Subject: Robot arm for our machine-tending cells

Hello,

We build cells that load small lathes and mills. We need a floor-mounted six-axis robot arm for them, 400 a year. We supply the control cabinet, with six 230 V servo outputs and 24 V.

The arm must carry 7 kg and reach 1,111 mm from the base axis to the wrist centre. The load's centre may lie 140 mm in front of the tool face and 80 mm off its axis. Repeatability should be ±0.05 mm. Every axis must reach 180°/s and the tool flange 900°/s. The base must turn at least ±150°. Our platforms allow 90 kg.

The cell's plate has four M10 threads on a 232 mm square and two 8 mm pins, 236 mm apart on the crosswise centre line. The arm must return to the same place after being lifted off. Our grippers have a 40 mm socket, four M6 screws on a 63 mm circle, and a 6 mm pin on that circle, 30° from one screw.

Grippers have up to three double-acting cylinders and eight 24 V sensors, and need one unswitched air line as well. Air comes at 6 bar in two 6 mm tubes. One 4 mm line must reach the middle of the tool face without winding round the wrist. No cable may hang outside between base and wrist, because chips and doors catch it.

If the power fails, the arm must hold still, and it must still know its position the next morning. If the controller fails, the three main axes must be caught at full speed, with the load on, without damage to the arm.

The halls are dry; IP40 is enough. We aim to pay at most €12,000 for an arm without its cabinet, tooling included.

Regards,
Cell Engineering

The designer's answer:

**What the load asks of each axis**

1. The load weighs 7 × 9.81 = 69 N. The tool face lies 77 mm from the wrist centre, so the load sits 217 mm out and 80 mm aside, or 231 mm from J5. The arm's own weight is an estimate until the first one is weighed.

| Axis | Needed, held level | Rated / peak | Motor, total ratio |
|---|---|---|---|
| J1 | no gravity load | 215 / 450 Nm | 750 W, 120 |
| J2 | 69 N × 1.27 m + 164 = 252 Nm | 290 / 617 Nm | 1 kW, 120 |
| J3 | 69 N × 0.753 m + 40 = 92 Nm | 108 / 204 Nm | 400 W, 120 |
| J4 | 69 N × 0.231 m + 1 = 17 Nm | 22.5 / 56 Nm | 150 W, 70 |
| J5 | the same, 17 Nm | 18 / 34 Nm | 100 W, 71 |
| J6 | 69 N × 0.08 m = 5.5 Nm | 9.5 / 26 Nm | 150 W, 37.5 |

J2's rating, for example, is 3.18 Nm × 120 × 0.76. Peak torque is left for speeding up.

**Reach and joints**

2. J2 stands 70 mm forward of J1. Two links of 520 mm, the second with a 40 mm rise, give 70 + 520 + 521.5 = 1,111.5 mm.

3. All six reducers are strain-wave units with crossed-roller output bearings. A planetary gearhead with 3 arcminutes of play would let the wrist move 1,111 × 0.00087 = 0.97 mm when the load on J1 reverses. Belts and mitre gears sit only on the input side, where the reducer divides their play. At the J4 bearing the load, held still, makes 69 N × 0.63 m = 43 Nm of tilt, and the forearm less than 40 Nm; the bearing takes 156 Nm.

4. The upper arm hangs between two cheeks. On a single cheek the only way through J2 would be its axis, which the motor fills. So the near cheek carries the reducer's output, and the far one a hollow journal of 112 mm bore in a 6824 bearing. Eight M10 screws on a 68 mm circle hold J2's output: 8 × 46 kN × 0.1 × 0.034 m = 1,250 Nm, twice the peak.

5. J3's motor lies across the upper arm and drives by belt. In line with its reducer, the 125 mm motor would stand about 95 mm out of the arm's side.

**A short wrist**

6. The J5 and J6 motors sit in the forearm, 108 and 157 mm behind J5. A J6 motor between J5 and the flange would add 100 mm and 6.9 Nm, and J5 would need 24 Nm against its 18. J6 is driven by a belt, a hollow shaft on the J5 axis and a mitre pair.

7. Two fixed hollow guides, of 11 and 11.5 mm bore, lead the tool line in along J5 and out along J6, clear of the spinning shafts.

**Catching a runaway arm**

8. J1 meets its stop at ±171°. That leaves 18°, or 31 mm at the stop's radius, for dog and finger together, and no room for a buffer in the dog's path. So the finger rocks on a pin into polyurethane blocks below that path. The estimate is 300 J, taken in 27° of rocking: 51 × tan 27° = 26 mm of a 70 mm block.

9. J2 lands on buffers of 134 × 32 × 40 mm, with an estimated 30 kN. At the front that is 30 kN × 0.105 m = 3.2 kNm, five times the drive's peak, so solid bars run across the upper arm's walls there. J3 has a steel dog and two smaller buffers, which end its range at 59° and 202°. Their stroke is 9 mm at a radius of 94 mm, or 5.5°. If they caught J3 6° and 3° later, the forearm, with J4 turned corner down, would touch the upper arm 1.5° into the front buffer's stroke and 4.6° into the rear one's. As they stand, 2° are left.

**Cables inside a turning arm**

10. Loose strands pass J1 (nine), J3 (seven) and J4 (six) on their axes and twist there. At J2 the motor is in the way, so they are laced to a spring strip and coil round it in about three turns.

11. Every motor has a brake and an absolute encoder. Three lithium cells on the connector plate keep the turn counts. The leads have enough slack for the plate to come out by 100 mm, still wired.

12. The forearm carries three 5/2 valves with six outlets, a direct air outlet, a tool socket and a small board that reads eight inputs.

**Making 400 a year**

- **Six link castings:** A356 aluminium, sand cast, then milled. The block for a milled upper arm would weigh about 90 kg, which the price rules out; metal dies would spread their cost over too few arms. Iron is 2.7 times as heavy, so only 8 kg of aluminium turned to iron would use up the 14 kg in hand. Walls are 6 to 8 mm in base, shoulder and upper arm, draft is 1.2°, and machined faces carry 2.5 mm of stock.
- **Covers:** moulded ABS, 2.6 mm thick, each drawn straight off its seat.
- **J2 hub, journals, trunnion, J6 shaft and its spacer, guides, tool flange:** turned C45, blackened; bearing seats and seal tracks are ground.
- **Wrist housing, blue ring, motor flange and four driven pulleys:** turned 6061.
- **J1 finger and dog:** 42CrMo4, hardened to 40 HRC. The J3 dog is milled from C45 and left soft.
- **Gaskets:** die-cut foam.
- **Lids, motor plates, brackets:** laser-cut steel sheet, bent where needed.
- **Cable sleeves and J2 guard:** turned acetal.
- **Bought:** motors, reducers, belts, motor pulleys, mitre gears, bearings, seals, buffers, valves, connectors, hole plugs.

**Putting it together**

1. Fit the J1 stop, reducer and pulley in the base, then the motor from below with its belt hung on it.
2. Bolt on the shoulder with its dog and buffers.
3. Build the J2 unit into the upper arm, lower it between the cheeks, and fit journal, hub and motor from the sides.
4. Join forearm, collar and elbow on the bench, hang them in the upper arm's fork and fit the J3 drive.
5. Fit wrist, guides, flange and the two wrist drives; grease the mitre gears.
6. Draw in the harness, lay its coil through the rear hatch, close the ties, set the zeros, plug the zeroing holes of J3 and J5, and close the covers.

In service the J2 motor comes out with its joint whole. Its brake goes with it, so the upper arm must first hang in a hoist's sling, as must the forearm before J3's motor or belt comes off. The J1 motor comes out from below, so the arm is lifted off first; the two pins in the cell's plate bring it back.

**Check against the brief**

- Load: met for holding it level; J5 is the tightest, at 17 of 18 Nm. Friction helps it, so its motor holds with 17 ÷ 71 = 0.24 of 0.32 Nm. Moving it at full speed is to be tested.
- Reach: met, 1,111.5 mm.
- Repeatability: to be tested.
- Speed: met; J2 is slowest at 200°/s for 180°/s asked, and the flange turns at 1,000°/s for 900°/s.
- Base turn: met, ±170° for ±150°.
- Mass: met by estimate, 76 of 90 kg.
- Cabinet: whether it also gives 5 V for the encoders, an RS-485 port and J2's 13 A peak is to be asked.
- Floor plate and gripper face: met, with 232 and 236 mm below, 40 and 63 mm above and the pin at 30°. A tool with an ISO 9409 face needs an adapter plate.
- Air: met. Sensors: eight inputs are there, but the 0.16 A fuse of the tool's 24 V pin leaves 20 mA each. What yours draw is still to be asked; more needs a larger fuse.
- 4 mm line to the tool face: the way is there; its right-angled turn is to be tested.
- No outside cables: met for the arm's own harness, missed for the gripper's hoses and sensor lead. These leave the forearm's top 172 to 288 mm behind J5 and run outside from there. A closed hood on the forearm must lead them to the wrist; its clearance to the upper arm, and to a gripper folded back by J5, has to be worked out, and may cost J3 and J5 some travel. The life of the twisting strands is to be tested.
- Holding without power: a brake on every axis, to be tested. Position memory: met; one cell of about 2.4 Ah would give six encoders 1 mA each for 400 hours.
- Stops: missed, by estimate. At its estimated 15 kN, J3's buffer slows the forearm at 280 rad/s², and the load tilts J4's bearing with 7 kg × 0.753 m × 280 rad/s² × 0.63 m = 930 Nm, six times its 156 Nm. J2's rear buffer tilts J1's with about 30 kN × 0.2 m = 6 kNm. Softer, longer buffers or larger bearings must be worked out before release, also for a drive that still pushes, and then tested. J3's buffers, fully squeezed, hold the forearm 2° short of the upper arm. J4, J5 and J6 have no buffered stops and rely on the controller.
- IP40: to be tested. The gap under the blue ring is 0.7 mm, because the test wire is 1 mm thick. Plugs fill three holes that would let the wire in: the 3 mm tie hole in the near fork cover, the 4 mm zeroing hole beside the J5 bearing and the 6 mm one in the upper arm's far prong, which the elbow bares when the forearm is folded back.
- Price: not costed; it must be added up against the €12,000 before release. Sand castings, bought drives and one bracket and one wrist motor plate used in several places serve it. The reducers of J2, J5 and J6 have details made to order, which works against it.
- Thick places in the castings, such as under the rear J2 buffer, may hold small voids; the first castings are to be cut open.

I have yet to draw the hood into the model below. The hood, the stops and the price hold up the release.

design.py (build123d, millimetres) builds the pieces and their assembly, and ends with product, the parts list, where each made piece names the folder of its shop programs. Its other words: bodies: what moves as one, the first standing still; joins: how the copies of a body hold; joints: a tree, each at 0 in the pose drawn; couples: gears, screws, belts and cables; springs: their two ends; cables: drawn only; order: each copy with the way it comes from, and how far; show: about six seconds of the product at work; stands: false if it is held, hung or bolted down; mounted: what a wall, door or bench holds; part_of: the larger machine; yearly: how many are made in a year; spec: the ratings, loads, sizes and flows of such a product; drives: what moves each axis; tools: tool points with their payload. Part 1 of 5:

FILE: design.py
"""Six-axis industrial arm, 7 kg payload, 1,111 mm reach: cast aluminium links, strain-wave joints, moulded covers."""
import math
from functools import cache
from typing import NamedTuple

from build123d import *


# ================================================================ sizes
# Every link is drawn as at zero: -x forward, z up, y across. The near side is -y, the far side +y.
# ---- axes
SHOULDER_X, SHOULDER_Z = -70, 488  # J2 from J1 and from the floor
UPPER_ARM = 520  # J2 to J3
ELBOW_RISE = 40  # J3 to the line of J4
FOREARM = 520  # J3 to J5
J2_POSE, J3_POSE = 41.5, -25.5
J1_RANGE, J4_RANGE, J5_RANGE, J6_RANGE = 170, 190, 120, 360
J2_FORWARD, J2_BACK, J3_DOWN, J3_UP = 135, 105, 59, 202
OVERRUN = 1  # degrees from the end of a range to its buffer

# ---- shop sizes
DRAFT = math.tan(math.radians(1.2))
STOCK = 2.5  # left on cast faces that are machined
LEAD_IN = 0.5
PLAY, FINE_PLAY, LARGE_PLAY = 0.04, 0.02, 0.16  # comes off the diameter of a spigot; of one that centres a motor or a tool; of one over 100
INTERFERENCE = 0.03
SEAM = 0.4  # round a cover
COVER_WALL, BOSS_WALL = 2.6, 1.3
THIN_SHEET, SHEET, PLATE, THICK_PLATE = 1.9, 3.04, 4.76, 6.35  # stock: 14 and 11 gauge, 3/16 and 1/4 inch
FOAM, GASKET, SPACER_D = 3, 2, 7  # a gasket as cut, and as squeezed down to the spacer rings at its screws
DOWEL_SLOT = 2  # what the slot for a dowel is longer than wide
DOWEL_PLAY, DOWEL_ROOM = 0.02, 1  # what the hole that a dowel slides into is wider, and if blind deeper
LUG, WASHER = 1.5, 1.6  # an earth lug with its toothed washer; an M8 washer

# ---- base
FOOT, FOOT_HEIGHT, FOOT_CORNER, FLOOR_BOLTS = 260, 19, 10, 232
CONE_FOOT_R, CONE_TOP_R, BASE_TOP, BASE_WALL = 115, 131, 261, 8
DECK_TOP, DECK_UNDER = 216, 202
BOX_HALF, BOX_TOP, PANEL_X, BOX_BLEND, FOOT_BLEND = 85, 258, 175, 10, 13
PANEL_HALF, PANEL_LOW, PANEL_HIGH = 79, 10, 230
BOTTOM_RECESS, BOTTOM_LEDGE, BOTTOM_OPENING_R = 4.5, 14, 90
PAD_Y, PAD_Z, PAD_LENGTH, PAD_HEIGHT, PAD_HOLES = 134, 225, 74, 30, 50
LUG_X, LUG_HALF, LUG_LOW, LUG_HIGH, KEY_SLOT = -155, 10, 238, 289, 6
CONNECTOR_Y, CONNECTOR_Z = -44, 83
FLOOR_DOWELS = 236  # put the robot back in its place
# J1 stop: a steel dog under the shoulder meets a finger, which rocks on a pin into one of two blocks that cast lugs back up. The loaded arm and the rotor
# bring 300 J at full speed. A block takes them in 27 degrees of rocking, squeezed 37 % at its top, with 25 kN on the dog and 17 kN on the pin
STOP_R, FINGER_WIDTH, FINGER_THICKNESS, FINGER_LENGTH, FINGER_TAIL = 87, 25.4, 12.7, 68, 8  # its length counts from the pin
PIN_D, PIN_LENGTH, PIN_X, PIN_Z = 8, 50, 127, 209
BLOCK_WIDTH, BLOCK_HEIGHT, BLOCK_LENGTH, BLOCK_ANGLE = 22, 44, 70, 18  # the blocks lean inward, to follow the wall
J1_DOG_LENGTH, J1_DOG_FLANGE = 69.85, 10

# ---- shoulder
RING_R, RING_BORE_R, RING_LOW, SHOULDER_LOW = 133.5, 119, 261.7, 279  # the gap over the base keeps out a 1 mm wire
SHOULDER_FLOOR, SHOULDER_WALL = 293, 7
CHEEK_R, CHEEK_GAP, CHEEK_INSIDE, SIDE_COVER_Y, SIDE_COVER_LOW, SIDE_COVER_SLANT = 98, 89, 103, 112, 298, 18
# plan of the shoulder, an ellipse at each height: z, centre x, half length, half width
CHEEK_ROWS = [(270, 0, 133, 133), (305, 0, 134, 134), (345, -5, 142, 137), (390, -21, 175, 141),
              (435, -41, 238, 143.5), (488, -55, 315, 145), (545, -60, 345, 144.5), (615, -62, 355, 143)]
# side outline, as circles that it runs round: x, z, radius (negative in a hollow)
CHEEK_OUTLINE = [(SHOULDER_X, SHOULDER_Z, CHEEK_R + 2), (-198, 347, -88), (-135, 346, -25), (-170, 290, 20), (-170, 260, 20), (150, 260, 20)]
RIDGE_X, RIDGE_Z, FRONT_SLOPE, REAR_SLOPE = -62, 375, 48, 22  # the floor between the cheeks
RELIEF_DEPTH, RELIEF_Y, RELIEF_ANGLES = 12, 102, (-47, -12)  # a rebate in the hollow of each cheek's front edge
RECESS_D, RECESS_AT = 30, 72
FLARE_X, REAR_FLARE = 40, 14  # behind the drum the cheeks open out, so that the arm has room while its buffer gives
EAR_R, EAR_RISE, EAR_INNER, EAR_OUTER = 10, 105, 129, 143
J2_COVER_D, J2_COVER_Y, J2_OPENING = 140, 132, 110
# J2 stop: a solid bar in the upper arm's front or rear wall lands on a buffer on the shoulder. The loaded arm, the rotor and gravity bring 200 J at full speed.
# A buffer takes them in 17 mm, with 30 kN: 9 degrees at the front, 5 at the rear
J2_BUFFER, BUFFER_ROOM = (134, 32, 40), 8
STOP_RIB, STOP_RIB_Y, STOP_BED = 14, 25, 14  # two ribs carry the front buffer's bed, and take the screws of the J1 dog

# ---- upper arm
DRUM_R, DRUM_HALF, ARM_WALL = 97, 87, 6
PRONG_R, PRONG_GAP, PRONG_INSIDE, ARM_COVER_Y, ARM_FAR_WALL = 73, 72, 84, 92, 76
ARM_ROWS = [(-10, 77), (60, 77), (120, 79), (170, 85.5), (225, 100), (280, 114.5), (350, 125), (440, 129.5), (520, 127.5), (610, 120)]  # z, half width
ARM_CROWN_R = 330
ARM_OUTLINE = [(0, UPPER_ARM, PRONG_R), (-745, 135, -700), (-25, 20, 20), (66, 20, 20), (-2400, 290, 2500), (-900, 297, 1000)]
THROAT_ROWS = [(-90, 243, 62), (0, 402, 24), (130, 341, 24)]  # x, height of the floor, corner radius
ARM_COVER_FRONT, ARM_COVER_REAR, ARM_COVER_SLANT = 228, 272, 22  # heights of its lower edge; slant of its sides
J3_COVER_D, J3_COVER_Y, J3_OPENING = 104, 117, 80
LAND_X, LAND_HALF, LAND_LOW, LAND_HIGH = -50, 69, 75, 123  # raised land over the drum: the face of the front bar
FRONT_BAR_Z, FRONT_BAR_DEPTH, REAR_BAR_X, REAR_BAR_Z, REAR_BAR_DEPTH, REAR_BAR_LEAN = 105, 24, 98.4, 200, 30, 2
J2_SEAT_Y, J2_WEB_Y, J3_SEAT_Y, J3_MOTOR_Y, J3_MOTOR_X = -38, -24, 82, 86, 25
SWEEP_R = 81  # clears the corners of the turning forearm
HATCH_X, HATCH_Z, HATCH_WIDTH, HATCH_HEIGHT, HATCH_LEDGE, HATCH_WALL = 88, 120, 116, 116, 17, 13  # hand hole in the rear wall
J3_ZERO_R, J3_ZERO_ANGLE = 64, 135

# ---- elbow
ELBOW_R, ELBOW_HALF, ELBOW_FRONT, ELBOW_TOP, NECK_BLEND = 73, 70, -113, 102, 16
LID_RISE, LID_CROWN_R = 20, 150
ELBOW_WALL_X, ELBOW_LID_X, ELBOW_INSIDE, J3_WALL_Y = -100, 52, 54, 42
J4_MOTOR_ANGLE, J4_PILLAR, J4_STAY = 40, 20, 60
# J3 stop: a steel dog, let into the far side, meets a buffer end on in a notch at each edge of the far prong. The loaded forearm and the rotor bring 64 J at full speed.
# A buffer takes them in 9 mm or 5.5 degrees, with 15 kN. With J4 turned corner down, the forearm would touch its scoop 2 degrees after that
J3_DOG_BAR, J3_DOG_LENGTH, J3_DOG_R, J3_DOG_Y, J3_DOG_ANGLE = 25.4, 38, 96, 61, 200
J3_BUFFER, J3_BUFFER_R, J3_NOTCH_FLOOR = (32, 15, 26), 94, 411  # length, width, height

# ---- forearm, from J5
SECTION_HALF_WIDTH, SECTION_HALF_HEIGHT, SIDE_CROWN_R, TOP_CROWN_R, SECTION_CORNER = 67, 57, 220, 360, 5
FORK_OUTLINE = [(0, 0, 47), (130, 743, 800), (380, -37, 20), (380, 37, 20), (130, -743, 800)]
FORK_GAP, FORK_CORNER, FORK_COVER_Y, FORK_COVER_END, FORK_COVER_SLANT = 45.5, 24, 52, 200, 30
TIE_HOLE, TIE_SEAT_Y = (55, 32), 63.6  # in the near fork cover, for a push-in tie round the tool lines; a plug shuts it until then
BAY_COVER_Y, BAY_COVER_START, BAY_COVER_END = 56, 225, 336
FOREARM_END, J4_GAP = 348, 0.7
COLLAR_END = FOREARM + ELBOW_FRONT - J4_GAP
J4_SEAT_X, J5_SEAT_Y, WRIST_MOTOR_Y, RIB_X = 360, 48, 44.5, 217
BOSS_R, BOSS_Y, BOSS_FOOT_R, BOSS_FOOT_Y = 35.5, 39, 41.5, 43  # stepped bosses inside the fork, round the J5 seats
J5_ZERO_R, J5_ZERO_ANGLE = 38.5, 225
VALVE_X, VALVE_PITCH, VALVE_PORTS, VALVE_SHELF, BRACKET_Y = 272, 16, (16, 31), -38, 50
BOARD_LENGTH, BOARD_WIDTH, BOARD_THICKNESS, BOARD_CORNER, BOARD_STANDOFF = 76, 50, 1.6, 2, 7

# ---- wrist, from J5
WRIST_D, WRIST_BALL_R, WRIST_BODY_R, WRIST_FACE, WRIST_DISC, WRIST_HALF = 88, 52, 39, 46, 8, 35
WRIST_BORE, WRIST_WALL_Y, TRUNNION_LIP = 36, 19, 1.5
GUIDE_D, CROSS_BORE, FLANGE_BORE = 14, 11, 11.5  # two hollow guides that keep tool lines off the spinning shafts
GUIDE_HEAD, GUIDE_STEM, GUIDE_TAIL, GUIDE_SCREW_X = (22, 24), 10, 31, 25
SEAL_D, SEAL_WIDTH, FLANGE_SPIGOT, WRIST_WAY = 22, 4, 5, 16
FLANGE_D, FLANGE_THICKNESS, FLANGE_BOSS, BOSS_HEIGHT, TOOL_CIRCLE = 73, 8, 40, 4, 63
J6_TURN, J6_ZERO_ANGLE = 15, -60  # of the flange's screws against those of the case; of the zero marks, from the near side upward
BEVEL_MODULE, BEVEL_TEETH, BEVEL_FACE, BEVEL_HUB_END, BEVEL_SCREW_AT, SHIM = 1.25, 26, 5, 28.5, 23.5, 0.5


class Motor(NamedTuple):
    """An AC servo motor: square flange on z = 0, shaft toward +z; stator, brake and encoder behind it."""
    side: int
    pilot: int
    shaft: int
    shaft_length: int
    circle: int
    screw: int
    flange: int
    lengths: tuple  # stator, brake, encoder
    key: int  # width; 0 for a flat
    built_in: bool = False  # made to turn inside a joint: a round frame, its socket next to the flange, its shaft tapped and sealed against the reducer's grease


class Reducer(NamedTuple):
    """A strain-wave unit with its crossed-roller bearing: the back of its flange on z = 0, the output toward +z."""
    size: int
    ratio: int
    flange: tuple  # diameter, thickness
    body: tuple  # diameter, z of its front
    output: tuple  # diameter, z of its face, bore
    spigot: tuple  # diameter, length behind the flange; it holds the input bearing and its seal
    case_holes: tuple  # count, circle, screw
    output_holes: tuple  # count, circle, screw
    dowel: int
    shaft: tuple  # of the wave generator: diameter, bore, from z, to z
    dowel_circle: float = 0  # where it isn't that of the output screws


class Belt(NamedTuple):
    """A round-toothed (HTD) belt stage."""
    pitch: int
    width: int
    length: int
    motor_teeth: int
    teeth: int


class Wave(NamedTuple):
    """A wave washer of spring strip, under a bearing's outer ring."""
    bore: int
    waves: int
    strip: tuple  # thickness, width
    fitted: float
    free: float
    newtons: int


MOTOR_1000 = Motor(80, 70, 19, 35, 90, 6, 8, (100, 30, 22), 6, built_in=True)  # J2
MOTOR_750 = Motor(80, 70, 19, 35, 90, 6, 8, (86, 30, 22), 6)  # J1
MOTOR_400 = Motor(60, 50, 14, 25, 70, 5, 7, (75, 30, 20), 5)  # J3
MOTOR_150 = Motor(40, 30, 8, 17, 46, 3, 5, (60, 24, 16), 0)  # J4, J6
MOTOR_100 = Motor(40, 30, 8, 17, 46, 3, 5, (55, 24, 16), 0)  # J5
J1 = Reducer(40, 80, (170, 30), (142, 60), (120, 66, 60), (140, 8), (12, 158, 6), (8, 88, 8), 6, (60, 46, -24, 62))
J2 = Reducer(40, 120, (160, 16), (127, 47), (104, 50, 32), (120, 6), (12, 144, 8), (8, 68, 10), 6, (36, 0, -16, 17), 60)
J3 = Reducer(25, 100, (110, 10), (86, 36), (70, 40, 0), (70, 5), (8, 98, 5), (8, 42, 8), 4, (30, 0, -7.5, 17), 58)
J4 = Reducer(25, 50, (100, 18), (84, 45), (70, 50, 36), (58, 4), (8, 92.5, 4), (8, 58, 4), 4, (36, 26, -2, 66))  # its bearing takes 156 N m of tilt
J5 = Reducer(20, 50, (70, 4), (58, 24), (46, 28, 0), (30, 5), (8, 64, 3), (6, 26, 5), 3, (17, 0, -6.5, 11))  # the flat type: 24 N m on average, 39 at peak
J6 = Reducer(20, 30, (88, 19), (88, 19), (64, 23, 24), (56, 8), (12, 80, 3), (12, 55, 3), 3, (24, WRIST_WAY, -32, 17))  # its input shaft is lengthened to order
SLIDING_HOLE = (J2, J5, J6)  # closed units, ordered with a sliding hole in the output: the dowel is pressed into the piece that they turn
J1_BELT, J3_BELT = Belt(5, 15, 400, 32, 48), Belt(5, 9, 520, 20, 24)
J4_BELT, J5_BELT, J6_BELT = Belt(3, 6, 192, 32, 44), Belt(3, 6, 318, 28, 40), Belt(3, 6, 396, 24, 30)
GROOVE = {3: (1.984, 1.3, 0.38, 0.25), 5: (3.175, 2.2, 0.57, 0.5)}  # by pitch: width and depth of a groove; pitch line over the tips; radius at the tips
J1_PILLAR, J2_MOTOR_FLANGE, HUB_D, HUB_FLANGE, JOURNAL_FLANGE = 40, 16, 84, 10, 6
CLIP_WIDTH, CLIP_REACH, CLIP_HEIGHT, TIE_AT, TIE_WIDTH = 14, 9, 28, 22, 3.6  # harness brackets
BEARING_6824, BEARING_6810, BEARING_6804 = (120, 150, 16), (50, 65, 7), (20, 32, 7)
WAVE_6824, WAVE_6810 = Wave(150, 8, (0.8, 5.5), 2, 3.7, 600), Wave(65, 6, (0.4, 2.75), 1, 2.4, 130)
GUARD_D, GUARD_BORE, GUARD_FLANGE, GUARD_LIP = 88, 82, 128, (110, 2)  # round the J2 motor
COIL_Y, COIL_ROOM, COIL_CHEEK_BORE, DRUM_INSIDE, LINER = 37, 52, 115, 90, 0.5  # the harness' room in the drum, between two cast cheeks
CARRIER, CARRIER_HOOK = (0.4, 50), 30  # the spring strip that carries the harness there
HUB_PLUG = (14, 1.5, 12)  # thread, pitch, length: it shuts the key's way to the J2 motor's shaft screw
CLAMP_D, CLAMP_WIDTH, CLAMP_BAND, CLAMP_REACH = 18, 12, 1.5, 17  # the P-clips before and after J2
CLAMP_R, CLAMP_X, CLAMP_Z, CLAMP_LUG = 124, 40, 125, 8  # one from J2 on the far cheek, one on a lug in the upper arm


# ================================================================ shapes and features
# A seat is a Location whose z points out of the metal, toward the tool or the screw's head.
PITCH = {3: 0.5, 4: 0.7, 5: 0.8, 6: 1, 8: 1.25, 10: 1.5, 12: 1.75, 14: 2}
TAP_DRILL = {3: 2.5, 4: 3.3, 5: 4.2, 6: 5, 8: 6.8, 10: 8.5, 12: 10.2}
CLEARANCE = {3: 3.4, 4: 4.5, 5: 5.5, 6: 6.6, 8: 9, 10: 11}
HEAD = {3: 5.5, 4: 7, 5: 8.5, 6: 10, 8: 13, 10: 16}
KEY = {3: 2.5, 4: 3, 5: 4, 6: 5, 8: 6, 10: 8}
DRILL_POINT = 0.3  # height of a 118 degree point, in diameters
TURNED = {"+Z": (0, 0, 0), "-Z": (180, 0, 0), "-Y": (90, 0, 0), "+Y": (-90, 0, 0), "+X": (90, 90, 0), "-X": (90, -90, 0)}
ORIGIN, CENTRE, OVER = Location(), [(0, 0)], Rot(180, 0, 0)


def seat(way, x=0, y=0, z=0):
    return Location((x, y, z), TURNED[way])


def up(place, height):
    return place * Pos(0, 0, height)


def tan(degrees):
    return math.tan(math.radians(degrees))


def polar(radius, angle):
    return radius * math.cos(math.radians(angle)), radius * math.sin(math.radians(angle))


def circle_of(count, diameter, first=None):
    """Evenly spaced points; unless told otherwise they straddle the x axis."""
    first = 180 / count if first is None else first
    return [polar(diameter / 2, first + k * 360 / count) for k in range(count)]


def corners(width, height, x=0, y=0):
    return [(x + i * width / 2, y + j * height / 2) for i in (-1, 1) for j in (-1, 1)]


def flipped(points):
    """The same points, seen from the other side."""
    return [(x, -y) for x, y in points]


def box(x0, x1, y0, y1, z0, z1):
    return Solid.make_box(x1 - x0, y1 - y0, z1 - z0, Plane((x0, y0, z0)))


def rod(place, diameter, z0, z1):
    return Solid.make_cylinder(diameter / 2, z1 - z0, Plane(up(place, z0)))


def peg(place, diameter, z0, z1):
    """A rod with draft, of that diameter at z0."""
    return Solid.make_cone(diameter / 2, diameter / 2 - DRAFT * (z1 - z0), z1 - z0, Plane(up(place, z0)))


def slab(face, z0, z1):
    return Solid.extrude(Pos(0, 0, z0) * face, (0, 0, z1 - z0))


def hexagon(across_flats, z0, z1):
    return slab(Face(Wire.make_polygon(circle_of(6, across_flats / math.cos(math.pi / 6), 0))), z0, z1)


def rounded(points):
    """A flat face through corners (x, y) or (x, y, radius)."""
    face = Face(Wire.make_polygon([p[:2] for p in points]))
    for x, y, *radius in points:
        if radius:
            face = face.fillet_2d(radius[0], [face.vertices().sort_by_distance((x, y, 0))[0]])
    return face


def spun(profile):
    """A closed list of (radius, z) or (radius, z, fillet), revolved about z."""
    return Solid.revolve(Plane.XZ * rounded(profile), 360, Axis.Z)


def wrap(circles, inset=0):
    """The outline that a string takes counter-clockwise round circles (x, y, radius); a negative radius is a hollow."""
    centres, radii = [Vector(x, y) for x, y, _ in circles], [r - inset for *_, r in circles]
    normals, edges = [], []
    for k in range(len(circles)):
        run = centres[k] - centres[k - 1]
        normals.append(math.degrees(math.atan2(run.Y, run.X) - math.acos((radii[k - 1] - radii[k]) / run.length)))
    for k, (centre, radius) in enumerate(zip(centres, radii)):
        arrives, leaves = normals[k], normals[(k + 1) % len(circles)]
        turn = (leaves - arrives) % 360 - 360 * (radius < 0)
        first, middle, last = (centre + Vector(polar(radius, arrives + turn * f)) for f in (0, 0.5, 1))
        edges += [Edge.make_line(centres[k - 1] + Vector(polar(radii[k - 1], arrives)), first), Edge.make_three_point_arc(first, middle, last)]
    return Wire(edges)


def rect(x0, x1, y0, y1, radius):
    """The corner circles of a rounded rectangle."""
    return [(x0 + radius, y0 + radius, radius), (x1 - radius, y0 + radius, radius), (x1 - radius, y1 - radius, radius), (x0 + radius, y1 - radius, radius)]


def oblong(x0, x1, y0, y1, radius):
    return Face(wrap(rect(x0, x1, y0, y1, radius)))


def sector(inner, outer, start, end, corner):
    """The part of a ring between two angles, with round corners."""
    arcs = [Edge.make_circle(radius, start_angle=0, end_angle=end - start) for radius in (inner, outer)]
    face = Face(Wire([*arcs, *(Edge.make_line(arcs[0] @ k, arcs[1] @ k) for k in (0, 1))]))
    return Rot(0, 0, start) * face.fillet_2d(corner, face.vertices())


def tapered(place, circles, stations, ruled=True):
    """A loft through one outline, set in by some amount at each height: stations are (height, inset)."""
    return Solid.make_loft([up(place, height) * wrap(circles, inset) for height, inset in stations], ruled)


def drafted(way, circles, reach, inset=0):
    """An outline drawn out to both sides of a parting plane, with draft."""
    return tapered(seat(way), circles, [(-reach, inset + reach * DRAFT), (0, inset), (reach, inset + reach * DRAFT)])


def edges_between(solid, first, second):
    """The edges where a face that passes the first test meets one that passes the second."""
    ones, others = ({e for f in solid.faces() if test(f) for e in f.edges()} for test in (first, second))
    return [e for e in solid.edges() if e in ones and e in others]


def round_off(solid, way, radius, steep=0.75):
    """Rounds the crease between the faces that look that way (or the opposite) and the rim."""
    def looks(face):
        return abs(face.normal_at().dot(Plane(seat(way)).z_dir)) > steep
    return solid.fillet(radius, edges_between(solid, looks, lambda face: not looks(face)))


def blended(first, second, radius):
    """Two solids as one, with a fillet where they meet."""
    both = first.fuse(second).solid()
    seam = [e for e in both.edges() if all(s.shell().distance_to(e @ 0.5) < 0.001 for s in (first, second))]
    return both.fillet(radius, seam)


def stepped(steps, breaks=LEAD_IN):
    """A turned profile (radius, z) from steps (diameter, from z, to z). Its outside corners are broken; give a bore's break negative."""
    out = []
    for k, (d, z0, z1) in enumerate(steps):
        r = d / 2
        proud = [not 0 <= j < len(steps) or (d - steps[j][0]) * breaks > 0 for j in (k - 1, k + 1)]
        out += [(r - breaks, z0), (r, z0 + abs(breaks))] if proud[0] and d else [(r, z0)]
        out += [(r, z1 - abs(breaks)), (r - breaks, z1)] if proud[1] and d else [(r, z1)]
    return out


class Turned(NamedTuple):
    """A round piece about z: its outside and its bore as steps (diameter, from z, to z)."""
    outside: list
    bore: list
    breaks: float = LEAD_IN

    def profile(self):
        return stepped(self.outside, self.breaks) + stepped(self.bore, -self.breaks)[::-1]


def turn(profile, mode=Mode.ADD):
    """Revolves a closed list of (radius, z) about z, in the part that is being built."""
    revolve(Plane.XZ * rounded(profile), Axis.Z, mode=mode)


class Holes(NamedTuple):
    """Like holes from a seat. kind: drilled, flat (a counterbore or spot face), tapped or reamed; over: metal above the seat; fine: a fine pitch."""
    place: Location
    points: list
    d: float
    depth: float
    kind: str = "drilled"
    through: bool = False
    over: float = 0
    fine: float = 0

    @property
    def pitch(self):
        return self.fine or PITCH[self.d]

    @property
    def tap_drill(self):
        return round(self.d - self.fine, 1) if self.fine else TAP_DRILL[self.d]

    @property
    def drilled_depth(self):
        return self.depth + (3 * self.pitch if self.kind == "tapped" and not self.through else 0)

    def solids(self):
        wall = [(self.d / 2, self.over), (self.d / 2, -self.depth)]
        if self.through or self.kind == "flat":
            floor = [(0, -self.depth)]
        elif self.kind == "tapped":
            core, end = self.tap_drill, self.drilled_depth
            floor = [(core / 2, -self.depth), (core / 2, -end), (0, -end - DRILL_POINT * core)]
        else:
            floor = [(0, -self.depth - DRILL_POINT * self.d)]
        hole = spun([(0, self.over), *wall, *floor])
        return [self.place * Pos(p) * hole for p in self.points]


class Bore(NamedTuple):
    """A round recess under its mouth. A fit is finished to H7 and has a lead-in; over: metal above the mouth."""
    place: Location
    d: float
    depth: float
    fit: bool = False
    over: float = 0

    def solids(self):
        r = self.d / 2
        mouth = [(r + LEAD_IN, 0), (r, -LEAD_IN)] if self.fit else [(r, self.over)]
        return [self.place * spun([(0, mouth[0][1]), *mouth, (r, -self.depth), (0, -self.depth)])]


class Pocket(NamedTuple):
    """All that lies over an outline, from its floor (the seat) up. An open one faces the piece off."""
    place: Location
    outline: Face
    height: float = 30
    open: bool = False

    def solids(self):
        return [self.place * slab(self.outline, 0, self.height)]


def facing(place, width=700):
    return Pocket(place, Face.make_rect(width, width), open=True)


def machine(cuts):
    """Takes the cuts out of the part that is being built."""
    for cut in cuts:
        add(cut.solids(), mode=Mode.SUBTRACT)


class Screws(NamedTuple):
    """A set of screws. place: where the two pieces meet; grip: from there to under the heads."""
    place: Location
    points: list
    size: int
    length: int
    grip: float
    standard: str = "ISO4762"

    def tapped(self, through=0):
        """Their holes in the lower piece: blind, or through a wall that thick."""
        blind = math.ceil(self.length - self.grip + 1.6 * PITCH[self.size])
        return Holes(self.place, self.points, self.size, through or blind, "tapped", bool(through))

    def within(self, frame):
        """The same screws, seen from a piece that sits in that frame."""
        return self._replace(place=frame.inverse() * self.place)

    def clear(self):
        """Their holes in the upper piece."""
        return Holes(up(self.place, self.grip), self.points, CLEARANCE[self.size], self.grip, through=True)

    def sunk(self, over):
        """Counterbores for the heads, under that much metal."""
        return Holes(up(self.place, self.grip + over), self.points, HEAD[self.size] + 0.5 * (1 + (self.size > 4)), over, "flat")


# ---- belts and reducers, worked out
def tip_radius(pitch, teeth):
    return teeth * pitch / math.tau - GROOVE[pitch][2]


def span(belt):
    """Centre distance at which the belt is taut."""
    free = belt.length - belt.pitch * (belt.teeth + belt.motor_teeth) / 2
    step = belt.pitch * (belt.teeth - belt.motor_teeth) / math.pi
    return round((free + math.sqrt(free ** 2 - 2 * step ** 2)) / 4, 1)


def case_points(unit):
    return circle_of(*unit.case_holes[:2])


def output_points(unit):
    count, circle, _ = unit.output_holes
    if unit is J5:  # ordered with two rows of three: the dowel stands in one gap, and the J6 mitre gear runs in the other
        places = circle_of(count + 2, circle, 0)
        return [p for k, p in enumerate(places) if k not in (0, len(places) // 2)]
    return circle_of(count, circle)


def dowel_point(unit):
    return (unit.dowel_circle or unit.output_holes[1]) / 2, 0


def dowel_hole(unit, place, depth):
    """The reamed hole that clocks a piece on a reducer's output."""
    return Holes(place, [dowel_point(unit)], unit.dowel + (0 if unit in SLIDING_HOLE else DOWEL_PLAY), depth, "reamed", True)


def dowel_slot(unit, place, depth):
    """A radial slot that clocks a piece on a reducer's output, and leaves the centring to the spigot."""
    ends = [(side * DOWEL_SLOT / 2, 0, (unit.dowel + PLAY) / 2) for side in (-1, 1)]
    return Pocket(up(place, -depth) * Pos(dowel_point(unit)), Face(wrap(ends)), depth)


def motor_points(motor):
    return circle_of(4, motor.circle)


# ================================================================ where things sit
# ---- links in the world
def arm_at(angle):
    return Pos(SHOULDER_X, 0, SHOULDER_Z) * Rot(0, angle, 0)


UPPER = arm_at(J2_POSE)
ELBOW = UPPER * Pos(0, 0, UPPER_ARM) * Rot(0, J3_POSE, 0)
FORE = ELBOW * Pos(-FOREARM, 0, ELBOW_RISE)  # the wrist stands straight and shares this frame

# ---- base and shoulder
J1_UNIT = seat("+Z", z=DECK_TOP)
J1_FACE = up(J1_UNIT, J1.output[1])
J1_PULLEY = up(J1_UNIT, J1.shaft[2]) * OVER
J1_PILLARS = Screws(up(J1_UNIT, -J1.spigot[1]) * OVER, [polar(60, a) for a in (-150, -60, 60, 150)], 6, 8, 0)
J1_PLATE = up(J1_PILLARS.place, J1_PILLAR)
J1_MOTOR = up(J1_PLATE, THICK_PLATE) * Pos(span(J1_BELT), 0) * OVER
J1_BELT_AT = up(J1_PULLEY, 8)
BOTTOM = seat("-Z", z=BOTTOM_RECESS)
PANEL = seat("+X", x=PANEL_X)
CONNECTOR = up(PANEL, PLATE) * Pos(CONNECTOR_Y, CONNECTOR_Z)
BATTERY = PANEL * Pos(0, 178) * OVER
AIR_INLETS = [(25, 110), (50, 110)]
LID = Pos(RIDGE_X, 0, RIDGE_Z - GASKET - 1) * Rot(0, REAR_SLOPE, 0)  # its seat; x runs down the slope
J2_NEAR, J2_FAR = (seat(way, SHOULDER_X, 0, SHOULDER_Z) for way in ("-Y", "+Y"))
J2_OUTPUT = up(J2_NEAR, -J2_SEAT_Y)  # the J2 unit's frame, as its output stands
J2_HUB = up(J2_NEAR, CHEEK_INSIDE)
J2_JOURNAL = up(J2_FAR, CHEEK_INSIDE)
FINGER = Pos(STOP_R + FINGER_WIDTH / 2, 0, PIN_Z)
STOP_PIN = seat("+X", PIN_X, 0, PIN_Z)
J1_DOG = Pos(-FINGER.position.X, 0, SHOULDER_LOW) * Rot(0, 180, 0)  # its x points outward, its z down
J2_BUFFERS = [arm_at(-J2_FORWARD - OVERRUN) * seat("+X", LAND_X - J2_BUFFER[2], 0, FRONT_BAR_Z),
              arm_at(J2_BACK + OVERRUN) * Pos(REAR_BAR_X, 0, REAR_BAR_Z) * Rot(0, REAR_BAR_LEAN, 0) * seat("-X", x=J2_BUFFER[2])]

# ---- upper arm
J2_UNIT = seat("-Y", y=J2_SEAT_Y)
J2_FLANGE = up(J2_UNIT, -J2.spigot[1]) * OVER
J2_MOTOR = up(J2_FLANGE, J2_MOTOR_FLANGE) * OVER
J2_BEARING = seat("+Y", y=DRUM_HALF - BEARING_6824[2])
J3_NEAR, J3_FAR = (seat(way, z=UPPER_ARM) for way in ("-Y", "+Y"))
J3_UNIT = up(J3_FAR, J3_SEAT_Y + J3.flange[1]) * OVER
J3_PULLEY = up(J3_UNIT, J3.shaft[2]) * OVER
J3_BELT_AT = up(J3_PULLEY, 5.5) * Rot(0, 0, math.degrees(math.acos(J3_MOTOR_X / span(J3_BELT))))
J3_MOTOR = seat("+Y", J3_MOTOR_X, J3_MOTOR_Y, (J3_BELT_AT * Pos(span(J3_BELT), 0)).position.Z)
J3_JOURNAL = up(J3_NEAR, PRONG_INSIDE)
HATCH = seat("+X", HATCH_X, 0, HATCH_Z)
J3_STOPS = {side: J3_FAR * Rot(0, 0, J3_DOG_ANGLE + side * (travel + OVERRUN)) for side, travel in ((-1, J3_DOWN), (1, J3_UP))}  # x runs along the dog as it meets a buffer
J3_BUFFERS = [stop * Pos(J3_BUFFER_R, side * (J3_DOG_BAR / 2 + J3_BUFFER[2]), PRONG_GAP + J3_BUFFER[1] / 2) * Rot(side * 90, 0, 0) for side, stop in J3_STOPS.items()]

# ---- elbow
J3_FACE_Y = J3_SEAT_Y + J3.flange[1] - J3.output[1]
J3_OUTPUT = seat("-Y", y=J3_SEAT_Y + J3.flange[1])
J3_BEARING = seat("-Y", y=BEARING_6810[2] - ELBOW_HALF)
SIDE_HOLES = [(-80, 65, 54), (-92, 62.5, 10)]  # x, half width, z
J3_DOG = seat("+Y", y=J3_DOG_Y) * Rot(0, 0, J3_DOG_ANGLE) * Pos(J3_DOG_R, 0)
J4_FACE_X = J4_SEAT_X + J4.output[1] - FOREARM
J4_WALL = seat("+X", ELBOW_WALL_X, 0, ELBOW_RISE)
J4_PILLARS = Screws(J4_WALL, [polar(40, a) for a in (45, 225, 315)], 4, 8, 0)
J4_PLATE = up(J4_WALL, J4_PILLAR)
J4_MOTOR_AT = polar(span(J4_BELT), 180 - J4_MOTOR_ANGLE)
J4_MOTOR = up(J4_PLATE, PLATE) * Pos(J4_MOTOR_AT) * OVER
WRIST_BELT_Y, WRIST_PULLEY_WIDTH = 57.5, 7.5
J4_PULLEY = seat("+X", J4_SEAT_X + J4.shaft[3] - FOREARM, 0, ELBOW_RISE)
J4_BELT_AT = up(J4_PULLEY, WRIST_PULLEY_WIDTH / 2) * Rot(0, 0, 180 - J4_MOTOR_ANGLE)
ELBOW_LID = seat("+X", x=ELBOW_LID_X)

# ---- forearm and wrist
J4_UNIT = seat("+X", x=J4_SEAT_X)
COLLAR = seat("+X", x=FOREARM_END)
COLLAR_DOWELS = [(0, 36), (0, -36)]
RIB = seat("+X", x=RIB_X)
J5_UNIT = seat("-Y", y=J5_SEAT_Y + J5.flange[1])
J5_FACE_Y = J5_SEAT_Y + J5.flange[1] - J5.output[1]
J5_PULLEY = up(J5_UNIT, J5.shaft[2]) * OVER
J5_BELT_AT, J6_BELT_AT = up(seat("+Y"), WRIST_BELT_Y), up(seat("-Y"), WRIST_BELT_Y)
J5_MOTOR = seat("+Y", span(J5_BELT), WRIST_MOTOR_Y) * Rot(0, 0, 180)
J6_MOTOR = seat("-Y", span(J6_BELT), -WRIST_MOTOR_Y)
J5_BEARING = seat("-Y", y=BEARING_6810[2] + TRUNNION_LIP - FORK_COVER_Y)
TRUNNION = seat("-Y", y=-WRIST_HALF)
TRUNNION_LENGTH, TRUNNION_SPIGOT = FORK_COVER_Y - WRIST_HALF, WRIST_HALF - BEVEL_HUB_END - SHIM
J6_UNIT = seat("-X", x=-WRIST_FACE)
J6_GEAR = seat("-X")  # its x points to the near side, where the gears mesh
J6_SHAFT = seat("-Y") * Rot(0, 0, 180 + 180 / BEVEL_TEETH)
J6_OUTPUT = J6_UNIT * Rot(0, 0, J6_TURN)
TOOL_FLANGE = up(J6_OUTPUT, J6.output[1])
BRACKET = seat("-Y", (BAY_COVER_START + BAY_COVER_END) / 2, -BRACKET_Y)
BOARD = up(BRACKET, THIN_SHEET - BOARD_STANDOFF) * Pos(0, 6) * OVER
BOARD_HOLES = corners(BOARD_LENGTH - 8, BOARD_WIDTH - 8)
VALVES = seat("+Z", VALVE_X, 0, VALVE_SHELF + THIN_SHEET)
TOP_SEAT = seat("+Z", z=SECTION_HALF_HEIGHT - 3)
OUTLETS = [(VALVE_X + k * VALVE_PITCH, y) for k in (-1, 0, 1) for y in VALVE_PORTS]
DIRECT_OUTLET, TOOL_SOCKET = (172, 0), (272, -14)


def beside(place, radius, angle):
    """A seat beside a bore, with its x toward the bore's axis."""
    return place * Rot(0, 0, angle + 180) * Pos(-radius, 0)


# ---- where the harness is held, once in each link: by a tie on a bracket, or before and after J2 by a P-clip
J2_WAY = 60  # the side of the J2 motor that the harness passes, from the rear downward
J2_FACE = up(J2_JOURNAL, JOURNAL_FLANGE)
CLIPS = {"J1": beside(up(J1_PLATE, THICK_PLATE), 26, 180), "J4": beside(up(J4_PLATE, PLATE + J4_STAY), 21, 70), "Forearm": beside(RIB, 17, 270)}
SHOULDER_CLAMP = up(J2_JOURNAL, STOCK) * Rot(0, 0, J2_WAY + 90) * Pos(-CLAMP_REACH, -CLAMP_R)
ARM_CLAMP = seat("+X", CLAMP_X + CARRIER[0], COIL_Y - CLAMP_REACH, CLAMP_Z)  # it sits on the carrier's outer end
HOOK = J2_FAR * seat("+X", GUARD_D / 2, 0, COIL_Y)  # where the carrier's inner end hooks into the guard


def motor_screws(motor, place, length):
    return Screws(place * OVER, motor_points(motor), motor.screw, length, motor.flange)


def case_screws(unit, place, length):
    return Screws(place, case_points(unit), unit.case_holes[2], length, unit.flange[1])


def output_screws(unit, place, length, grip):
    return Screws(place, output_points(unit), unit.output_holes[2], length, grip)


FORK_COVER_HOLES = [(-39.5, 0), (72, 45), (72, -45), (194, 48), (194, -48)]
BAY_COVER_HOLES = corners(BAY_COVER_END - BAY_COVER_START - 12, 96, (BAY_COVER_START + BAY_COVER_END) / 2)
SIDE_COVER_HOLES = [(-58, 310), (58, 310), (-104, 392), (64, 420), *((SHOULDER_X + x, SHOULDER_Z + z) for x, z in (polar(89, a) for a in (40, 110, 180)))]
ARM_COVER_HOLES = [(-37, 252), (84, 292), (-52, 385), (84, 390), *((x, UPPER_ARM + z) for x, z in (polar(64, a) for a in (0, 90, 180)))]
WRIST_PLATE_HOLES = corners(28, 62)

J1_GRIP, J3_GRIP = SHOULDER_FLOOR - J1_FACE.position.Z, J3_FACE_Y - J3_WALL_Y

# Every set of screws, in the frame of its link; those of the reducers are class 12.9, and the output screws of J2 and J5 are tightened to 74 and 8 N m.
# Screws that clamp metal are set with medium thread locker.
# Those through plastic get none, for it cracks ABS: they have a dry nylon patch, and are tightened to 0.15 N m (M3) or 0.3 N m (M4)
SCREWS = {
    "Floor bolt": Screws(ORIGIN, corners(FLOOR_BOLTS, FLOOR_BOLTS), 10, 20, 20),  # really M10 x 35, with 15 in the cell's mounting plate; drawn down to that plate
    "Bottom screw": Screws(BOTTOM, [*(polar(97, a) for a in (75, 145, 215, 285)), (157, 45), (157, -45)], 4, 8, THIN_SHEET, "ISO7380"),
    "Panel screw": Screws(up(PANEL, -GASKET), [(y, z) for y in (-72, 72) for z in (20, 120, 220)], 4, 12, GASKET + PLATE, "ISO7380"),
    "Connector screw": Screws(CONNECTOR, corners(32, 103), 4, 10, 5),  # size 16B housing
    "Battery screw": Screws(BATTERY, [(-35, 0), (35, 0)], 3, 6, 3),
    "Panel earth screw": Screws(PANEL * Pos(25, 45) * OVER, CENTRE, 4, 6, LUG),
    "Base earth screw": Screws(seat("-Z", 0, -85, DECK_UNDER), CENTRE, 4, 8, LUG),
    "Shoulder earth screw": Screws(seat("+Z", 0, -44, SHOULDER_FLOOR), CENTRE, 4, 6, LUG),
    "Arm earth screw": Screws(beside(up(J3_JOURNAL, JOURNAL_FLANGE), 26, -15), CENTRE, 4, 6, LUG),
    "Elbow earth screw": Screws(J4_WALL * Pos(0, -41), CENTRE, 4, 8, LUG),
    "Forearm earth screw": Screws(RIB * Pos(14, -16), CENTRE, 4, 8, LUG),
    "J1 case screw": case_screws(J1, J1_UNIT, 40),
    "J1 pulley screw": Screws(J1_PULLEY, circle_of(6, 53), 3, 25, 16),
    "J1 motor screw": motor_screws(MOTOR_750, J1_MOTOR, 14),
    "J1 plate screw": Screws(J1_PLATE, J1_PILLARS.points, 6, 16, THICK_PLATE),
    "J1 output screw": output_screws(J1, J1_FACE, 25, J1_GRIP + WASHER),
    "J1 sleeve screw": Screws(seat("+Z", z=SHOULDER_FLOOR), circle_of(3, 57), 4, 12, 5),
    "Ring screw": Screws(seat("-Z", z=SHOULDER_LOW), circle_of(4, 250), 4, 16, 9),
    "Shoulder lid screw": Screws(LID, corners(104, 126, 70), 4, 10, GASKET + THIN_SHEET, "ISO7380"),
    "J2 hub screw": Screws(J2_HUB, circle_of(12, 96), 6, 20, HUB_FLANGE),
    "J2 output screw": output_screws(J2, up(J2_OUTPUT, J2.output[1]), 40, CHEEK_INSIDE + HUB_FLANGE + J2_SEAT_Y - J2.output[1]),
    "J2 journal screw": Screws(J2_JOURNAL, circle_of(6, 140), 5, 16, JOURNAL_FLANGE),
    "J2 guard screw": Screws(J2_FACE, [polar(GUARD_FLANGE / 2 - 4, J2_WAY + a) for a in (70, 145, 215, 290)], 3, 6, 3),
    "J1 dog screw": Screws(up(J1_DOG, -J1_DOG_FLANGE), [(0, -STOP_RIB_Y), (0, STOP_RIB_Y)], 6, 16, 3.5),
    "Shoulder clip screw": Screws(SHOULDER_CLAMP, CENTRE, 4, 8, CLAMP_BAND, "ISO7380"),
    "J2 cover screw": Screws(up(J2_NEAR, J2_COVER_Y), circle_of(4, 122, 55), 4, 12, 4),
    "Side cover screw": Screws(seat("+Y", y=SIDE_COVER_Y), flipped(SIDE_COVER_HOLES), 4, 10, 3),
    "J2 case screw": case_screws(J2, J2_UNIT, 30),
    "J2 flange screw": Screws(J2_FLANGE, circle_of(4, 100, 0), 5, 16, 10),
    "J2 motor screw": motor_screws(MOTOR_1000, J2_MOTOR, 20),
    "J2 wave screw": Screws(up(J2_MOTOR, MOTOR_1000.shaft_length), CENTRE, 6, 16, 4),

    "J3 case screw": case_screws(J3, up(J3_FAR, J3_SEAT_Y), 20),
    "J3 pulley screw": Screws(J3_PULLEY, circle_of(4, 21), 4, 12, 6.5),
    "J3 motor screw": motor_screws(MOTOR_400, J3_MOTOR, 12),
    "J3 plate screw": Screws(J3_MOTOR, corners(84, 40), 5, 14, THICK_PLATE),
    "J3 journal screw": Screws(J3_JOURNAL, circle_of(6, 65, 15), 5, 16, JOURNAL_FLANGE),
    "J3 cover screw": Screws(up(J3_NEAR, J3_COVER_Y), circle_of(4, 90, 55), 3, 8, 3),
    "Arm cover screw": Screws(seat("+Y", y=ARM_COVER_Y), flipped(ARM_COVER_HOLES), 4, 10, 3),
    "Hatch screw": Screws(HATCH, corners(HATCH_WIDTH - HATCH_LEDGE, HATCH_HEIGHT - HATCH_LEDGE), 4, 8, THIN_SHEET, "ISO7380"),
    "Harness clip screw": Screws(up(ARM_CLAMP, -CARRIER[0]), CENTRE, 4, 10, CARRIER[0] + CLAMP_BAND, "ISO7380"),
    "J3 dog screw": Screws(J3_DOG, [(-9, 0), (9, 0)], 8, 25, 12),
    "J3 output screw": output_screws(J3, seat("-Y", y=J3_FACE_Y), 25, J3_GRIP + WASHER),
    "J4 output screw": output_screws(J4, seat("+X", J4_FACE_X, 0, ELBOW_RISE), 16, ELBOW_WALL_X - J4_FACE_X),
    "J4 pulley screw": Screws(J4_PULLEY, circle_of(4, 31.5), 3, 12, WRIST_PULLEY_WIDTH),
    "J4 motor screw": motor_screws(MOTOR_150, J4_MOTOR, 8),
    "J4 plate screw": Screws(J4_PLATE, J4_PILLARS.points, 4, 10, PLATE),
    "Elbow lid screw": Screws(ELBOW_LID, corners(118, 96, 0, 18), 4, 10, 3),
    "J4 case screw": case_screws(J4, J4_UNIT, 25),
    "J4 sleeve screw": Screws(COLLAR * OVER, circle_of(3, 36, 0), 3, 8, 3),
    "Collar screw": Screws(COLLAR, corners(96, 78), 6, 25, 14),
    "J5 case screw": case_screws(J5, seat("+Y", y=J5_SEAT_Y), 10)._replace(standard="ISO7380"),
    "J5 pulley screw": Screws(J5_PULLEY, circle_of(3, 11), 3, 8, WRIST_BELT_Y + WRIST_PULLEY_WIDTH / 2 - J5_PULLEY.position.Y, "ISO7380"),
    "J5 motor screw": motor_screws(MOTOR_100, J5_MOTOR, 8),
    "J5 plate screw": Screws(J5_MOTOR, WRIST_PLATE_HOLES, 3, 8, SHEET),
    "J6 motor screw": motor_screws(MOTOR_150, J6_MOTOR, 8),
    "J6 plate screw": Screws(J6_MOTOR, WRIST_PLATE_HOLES, 3, 8, SHEET),
    "Bracket screw": Screws(BRACKET, [(-28, 45), (28, 45)], 3, 8, THIN_SHEET, "ISO7380"),
    "Board screw": Screws(BOARD, BOARD_HOLES, 3, 5, BOARD_THICKNESS),
    "Manifold screw": Screws(VALVES * OVER, [(-29, -8), (29, -8)], 3, 6, THIN_SHEET, "ISO7380"),
    "Near fork cover screw": Screws(seat("-Y", y=-FORK_COVER_Y), FORK_COVER_HOLES, 3, 8, 3),
    "Far fork cover screw": Screws(seat("+Y", y=FORK_COVER_Y), FORK_COVER_HOLES, 3, 8, 3),
    "Near bay cover screw": Screws(seat("-Y", y=-BAY_COVER_Y), BAY_COVER_HOLES, 3, 8, 2.5),
    "Far bay cover screw": Screws(seat("+Y", y=BAY_COVER_Y), BAY_COVER_HOLES, 3, 8, 2.5),
    "J5 output screw": output_screws(J5, seat("-Y", y=J5_FACE_Y), 12, J5_FACE_Y - WRIST_WALL_Y),
    "Trunnion screw": Screws(TRUNNION, circle_of(6, 43), 3, 25, TRUNNION_LENGTH, "ISO7380"),
    "Guide screw": Screws(seat("+Z", GUIDE_SCREW_X, 0, GUIDE_D / 2), CENTRE, 4, 25, 15),
    "J6 case screw": case_screws(J6, J6_UNIT, 25),
    "Tool flange screw": output_screws(J6, TOOL_FLANGE, 10, 4.8),
    **{f"{name} bracket screw": Screws(place, CENTRE, 4, 8, THIN_SHEET, "ISO7380") for name, place in CLIPS.items()},
}


# ================================================================ castings
# ---- base, parted at y = 0
def cone_r(z):
    return CONE_FOOT_R + (CONE_TOP_R - CONE_FOOT_R) * (z - FOOT_HEIGHT) / (BASE_TOP - FOOT_HEIGHT)


@cache
def base_outside():
    half, rise, toe = FOOT / 2, FOOT / 2 * DRAFT, CONE_FOOT_R + FOOT_BLEND + 1
    cone = Rot(0, 0, 180) * spun([(0, -100), (cone_r(-100), -100), (cone_r(300), 300), (0, 300)])
    rear_box = round_off(drafted("-Y", rect(20, PANEL_X + 4.5, -60, BOX_TOP + 1, 20), BOX_HALF), "+Y", 4)
    with BuildPart() as base:
        add(blended(cone, rear_box, BOX_BLEND))  # the box is cast on; its sides have draft
        add(spun([(0, 5), (toe, 5), (toe, FOOT_HEIGHT - 3), (CONE_FOOT_R - 0.5, FOOT_HEIGHT - 3, FOOT_BLEND), (CONE_FOOT_R - 0.5, 40), (0, 40)]))
        add(slab(oblong(-half - 2, half + 2, -half, half, FOOT_CORNER), -20, 40) & drafted("-Y", rect(-half - 1.5, half + 1.5, -30, FOOT_HEIGHT + 2.5, 4), half + 5))
        for side in (-1, 1):  # the foot's blend runs on along the box
            root, edge = side * (BOX_HALF - 0.3), side * (BOX_HALF + 9)
            add(seat("+X") * slab(rounded([(0, 5), (edge, 5), (edge, FOOT_HEIGHT), (root, FOOT_HEIGHT, 8), (root, 40), (0, 40)]), 60, half - 5))
        for way in ("-Y", "+Y"):  # pads for the transport brackets
            pad = rect(-PAD_LENGTH / 2, PAD_LENGTH / 2, -PAD_HEIGHT / 2, PAD_HEIGHT / 2, 6)
            add(tapered(seat(way, z=PAD_Z), pad, [(PAD_Y - 24, -2), (PAD_Y, 0)]))
        add(drafted("-Y", rect(LUG_X, -100, LUG_LOW, 280, 2), LUG_HALF))  # zero lug
        add(drafted("-Y", rect(-200, 220, -STOCK - rise, BASE_TOP + STOCK + rise, 5), 150), mode=Mode.INTERSECT)
    return base.part


STOP_LUGS, STOP_LUG_TOP = (-53, 53), BASE_TOP - 3  # behind the stop's blocks


@cache
def base_core():
    inner, deck_hole, deck = BOX_HALF - BASE_WALL, J1.spigot[0] / 2 - STOCK, DECK_TOP + STOCK
    with BuildPart() as core:
        add(slab(oblong(0, PANEL_X - 13, -inner, inner, 12), BOTTOM_LEDGE, BOX_TOP - BASE_WALL))
        add(spun([(0, DECK_UNDER), (cone_r(DECK_UNDER), DECK_UNDER), (cone_r(280), 280), (0, 280)]), mode=Mode.SUBTRACT)
        add(spun([(0, -50), (BOTTOM_OPENING_R, -50), (BOTTOM_OPENING_R, BOTTOM_LEDGE), (cone_r(BOTTOM_LEDGE) - BASE_WALL, BOTTOM_LEDGE, 4),
                  (cone_r(DECK_UNDER) - BASE_WALL, DECK_UNDER, 6), (deck_hole, DECK_UNDER), (deck_hole, deck), (cone_r(deck) - BASE_WALL, deck, 4),
                  (cone_r(BASE_TOP) - BASE_WALL, BASE_TOP + 10), (cone_r(BASE_TOP) - BASE_WALL, 320), (0, 320)]))
        add([slab(sector(STOP_R + 1, CONE_TOP_R, at - 14, at + 14, 3), DECK_TOP, STOP_LUG_TOP) for at in STOP_LUGS], mode=Mode.SUBTRACT)
        add(slab(Face(wrap([(0, 0, 70), (135, -35, 15), (135, 35, 15)])), -50, BOTTOM_LEDGE + 5))  # way in for the motor
        add(PANEL * slab(oblong(-66, 66, PANEL_LOW + 17, PANEL_HIGH - 15, 10), -20, 5))
        recess = rect(PANEL_X - GASKET - 10, 230, PANEL_LOW - 3, PANEL_HIGH + 3, 4)
        add(drafted("-Y", recess, PANEL_HALF + 1) & box(PANEL_X - GASKET, 240, -90, 90, 0, 250))
        add(drafted("-Y", rect(-200, 215, -40, 305, 5), 150), mode=Mode.INTERSECT)
    return core.part


def block_corners(inward=0, outward=0):
    """A stop block seen from above, from the finger's middle: its mitred end lies against the finger. Its sides can be set out."""
    start, sides = Pos(0, FINGER_THICKNESS / 2), (BLOCK_WIDTH / 2 + outward, -BLOCK_WIDTH / 2 - inward)
    outer, inner = ([tuple((start * Rot(0, 0, BLOCK_ANGLE) * Pos(x, y)).position)[:2] for y in (-x * tan(BLOCK_ANGLE), BLOCK_LENGTH)] for x in sides)
    return outer + inner[::-1]


BOTTOM_OUTLINE = [(0, 0, 106), (150, -40, 16), (150, 40, 16)]
KEY_NOTCH = oblong(LUG_X - 12, LUG_X + 4, -KEY_SLOT / 2, KEY_SLOT / 2, 2.5)
BOLT_HOLES = Holes(seat("+Z", z=FOOT_HEIGHT + 2), SCREWS["Floor bolt"].points, CLEARANCE[10], FOOT_HEIGHT + 8, through=True)
BLOCK_SEAT = block_corners(inward=12, outward=6)
STOP_SEATS = [
    Pocket(up(FINGER, DECK_TOP - PIN_Z), rounded([(*p, 5.6) for p in BLOCK_SEAT + flipped(BLOCK_SEAT)[::-1]]), 50),
    Pocket(up(FINGER, DECK_UNDER - PIN_Z - 0.5), oblong(-FINGER_WIDTH / 2 - 0.2, FINGER_WIDTH / 2 + 0.2, -18, 18, 5.6)),  # the finger rocks in this slot
]
BASE_CUTS = [
    facing(seat("+Z", z=BASE_TOP)),
    Bore(J1_UNIT, J1.flange[0] + 4, 0, over=10),
    Bore(J1_UNIT, J1.spigot[0], DECK_TOP - DECK_UNDER + 1, fit=True),
    SCREWS["J1 case screw"].tapped(DECK_TOP - DECK_UNDER),
    Pocket(seat("+Z", z=BASE_TOP - 12), KEY_NOTCH),
    facing(seat("-Z")),
    Pocket(BOTTOM, Face(wrap(BOTTOM_OUTLINE))),
    SCREWS["Bottom screw"].tapped(BOTTOM_LEDGE - BOTTOM_RECESS),
    Holes(seat("-Z"), circle_of(2, FLOOR_DOWELS), 8, 10, "reamed"),
]
BOLT_SEATS = Holes(seat("+Z", z=FOOT_HEIGHT - 1), SCREWS["Floor bolt"].points, 21, 0, "flat", over=6)
PAD_SEATS = [up(seat(way, z=PAD_Z), PAD_Y) * Pos(k * PAD_HOLES / 2, 0) for way in ("-Y", "+Y") for k in (-1, 1)]
BASE_JIG = [SCREWS["Panel screw"].tapped(), SCREWS["Base earth screw"].tapped(), *(Holes(place, CENTRE, 10, 22, "tapped", True) for place in PAD_SEATS),
            Holes(STOP_PIN, CENTRE, PIN_D - INTERFERENCE, PIN_LENGTH + 1, "reamed", over=1)]  # drilled through the opening for the connector plate


def make_base():
    with BuildPart() as base:
        add(base_outside())
        add(base_core(), mode=Mode.SUBTRACT)
        machine([BOLT_HOLES, BOLT_SEATS, *BASE_CUTS, *STOP_SEATS, *BASE_JIG])
    return base.part


# ---- shoulder, parted at y = 0
@cache
def shoulder_crown(inset=0):
    return Solid.make_loft([Wire([Edge.make_ellipse(a - inset, b - inset, Plane((x, 0, z)))]) for z, x, a, b in CHEEK_ROWS])


@cache
def shoulder_form(inset=0):
    """Both cheeks and all between them, as one body."""
    return (shoulder_crown(inset) & drafted("-Y", CHEEK_OUTLINE, 150, inset)).solid()


def trough(x, floor, half, corner, sag=0):
    """Section across x of the room between two cheeks, open toward the top."""
    circles = [(corner - half, floor + sag + corner, corner), (half - corner, floor + sag + corner, corner), (half - 20, 700, 20), (20 - half, 700, 20)]
    if sag:
        radius = corner + ((half - corner) ** 2 + sag ** 2) / 2 / sag - 10
        circles.insert(1, (0, floor + radius, radius))
    return seat("+X", x=x) * wrap(circles)


def cheek_gap(floor_wall=0, cheek_wall=0):
    rows = [(-200, FRONT_SLOPE, -1, 0), (RIDGE_X, 35, 0, 0), (FLARE_X, REAR_SLOPE, 1, 0), (200, REAR_SLOPE, 1, REAR_FLARE)]
    return Solid.make_loft([trough(x, RIDGE_Z - way * (x - RIDGE_X) * tan(slope) - floor_wall / math.cos(math.radians(slope)), CHEEK_GAP + cheek_wall + flare, 14, 5)
                            for x, slope, way, flare in rows], True)


EAR = seat("-Y", SHOULDER_X, 0, SHOULDER_Z + EAR_RISE)
EAR_OUTLINE = [(0, 0, EAR_R), (-7, -17, 6), (7, -17, 6)]


@cache
def shoulder_outside():
    with BuildPart() as shoulder:
        add(shoulder_form())
        add(drafted("-Y", rect(-200, 200, SHOULDER_LOW - STOCK - 140 * DRAFT, 700, 5), 150), mode=Mode.INTERSECT)
        add(tapered(seat("+Y"), rect(-250, 250, -720, -SIDE_COVER_LOW, 5), [(SIDE_COVER_Y + STOCK, 2), (160, 0)]), mode=Mode.SUBTRACT)
        add(drafted("-Y", rect(LUG_X, -128, RING_LOW - STOCK, LUG_HIGH, 2), LUG_HALF))  # zero lug
        add(tapered(EAR, EAR_OUTLINE, [(EAR_INNER, -0.3), (EAR_OUTER, 0)]))  # ear for the zeroing pin
    return shoulder.part


@cache
def shoulder_core():
    (hollow_x, hollow_z, hollow_r), (front, rear) = CHEEK_OUTLINE[1], J2_BUFFERS
    end, side = (size / 2 + BUFFER_ROOM for size in J2_BUFFER[:2])  # of a buffer's seat
    with BuildPart() as core:
        add(shoulder_form(SHOULDER_WALL))
        add([cheek_gap(SHOULDER_WALL + 3, CHEEK_INSIDE + STOCK - CHEEK_GAP), box(-250, 250, -200, 200, 200, SHOULDER_FLOOR + STOCK)], mode=Mode.SUBTRACT)
        add(rod(J2_NEAR, J2_COVER_D + 12, J2_COVER_Y - 11, 160), mode=Mode.SUBTRACT)  # seat of the round cover
        add([rod(seat("+Y", x, 0, z), 15, CHEEK_INSIDE - 8, SIDE_COVER_Y + STOCK) for x, z in SIDE_COVER_HOLES], mode=Mode.SUBTRACT)
        add(box(68, 110, CHEEK_INSIDE, 130, 370, 440), mode=Mode.SUBTRACT)  # ledge under the side cover's rear edge
        add(front * box(-CHEEK_INSIDE, CHEEK_INSIDE, 4 - side, side + SHOULDER_WALL, -STOP_BED, 20), mode=Mode.SUBTRACT)
        add(box(RIDGE_X - 4, RIDGE_X + 7, -CHEEK_INSIDE, CHEEK_INSIDE, RIDGE_Z - 22, RIDGE_Z), mode=Mode.SUBTRACT)  # the bed runs into the ridge
        add([box(-140, -52, y - STOP_RIB / 2, y + STOP_RIB / 2, SHOULDER_LOW, RIDGE_Z) for y in (-STOP_RIB_Y, STOP_RIB_Y)], mode=Mode.SUBTRACT)
        add(box(-140, 8 - STOP_R, -J1_DOG_LENGTH / 2 - 8, J1_DOG_LENGTH / 2 + 8, SHOULDER_LOW, SHOULDER_FLOOR + J1_DOG_FLANGE), mode=Mode.SUBTRACT)  # over the J1 dog's pocket
        add(box(54, 140, -end - SHOULDER_WALL, end + SHOULDER_WALL, SHOULDER_LOW, RIDGE_Z), mode=Mode.SUBTRACT)  # solid under the rear buffer
        add(cheek_gap() & drafted("-Y", rect(-195, 175, 240, 625, 60), 120))
        add([front * slab(oblong(-end, end, -side, side, 5), 0, 40), rear * slab(oblong(-end, end, 2 - side, side - 4, 5), 0, 40)])
        add(slab(oblong(98, 160, 1 - end, end - 1, 3), SHOULDER_FLOOR + 0.5, 330))  # the rear seat is open to the back
        add(seat("+Y", hollow_x, 0, hollow_z) * slab(sector(-hollow_r - 10, RELIEF_DEPTH - hollow_r, *RELIEF_ANGLES, 3), -RELIEF_Y, RELIEF_Y))
        add(LID * slab(oblong(-16, 140, -72, 72, 8), 0, 20))
        add(slab(oblong(-54, 56, -56, 56, 25), SHOULDER_FLOOR + 10, RIDGE_Z + 20))  # hand hole under the lid
        add(rod(Pos(RIDGE_X, 0, RIDGE_Z) * Rot(0, -FRONT_SLOPE, 0) * Pos(-RECESS_AT, 0), RECESS_D, -2.5, 10))
        add([peg(J2_NEAR, J2_OPENING - 2 * STOCK, CHEEK_INSIDE + 5, 170), rod(J2_NEAR, HUB_D - 2 * STOCK, 80, CHEEK_INSIDE + 10)])
        add(rod(J2_FAR, J2_JOURNAL_SHAPE.outside[1][0] - 2 * STOCK, 80, CHEEK_INSIDE + 10))
        add(rod(ORIGIN, 40, 245, SHOULDER_FLOOR + 10) & drafted("-Y", rect(-50, 50, 248, 400, 5), 50))
    return core.part
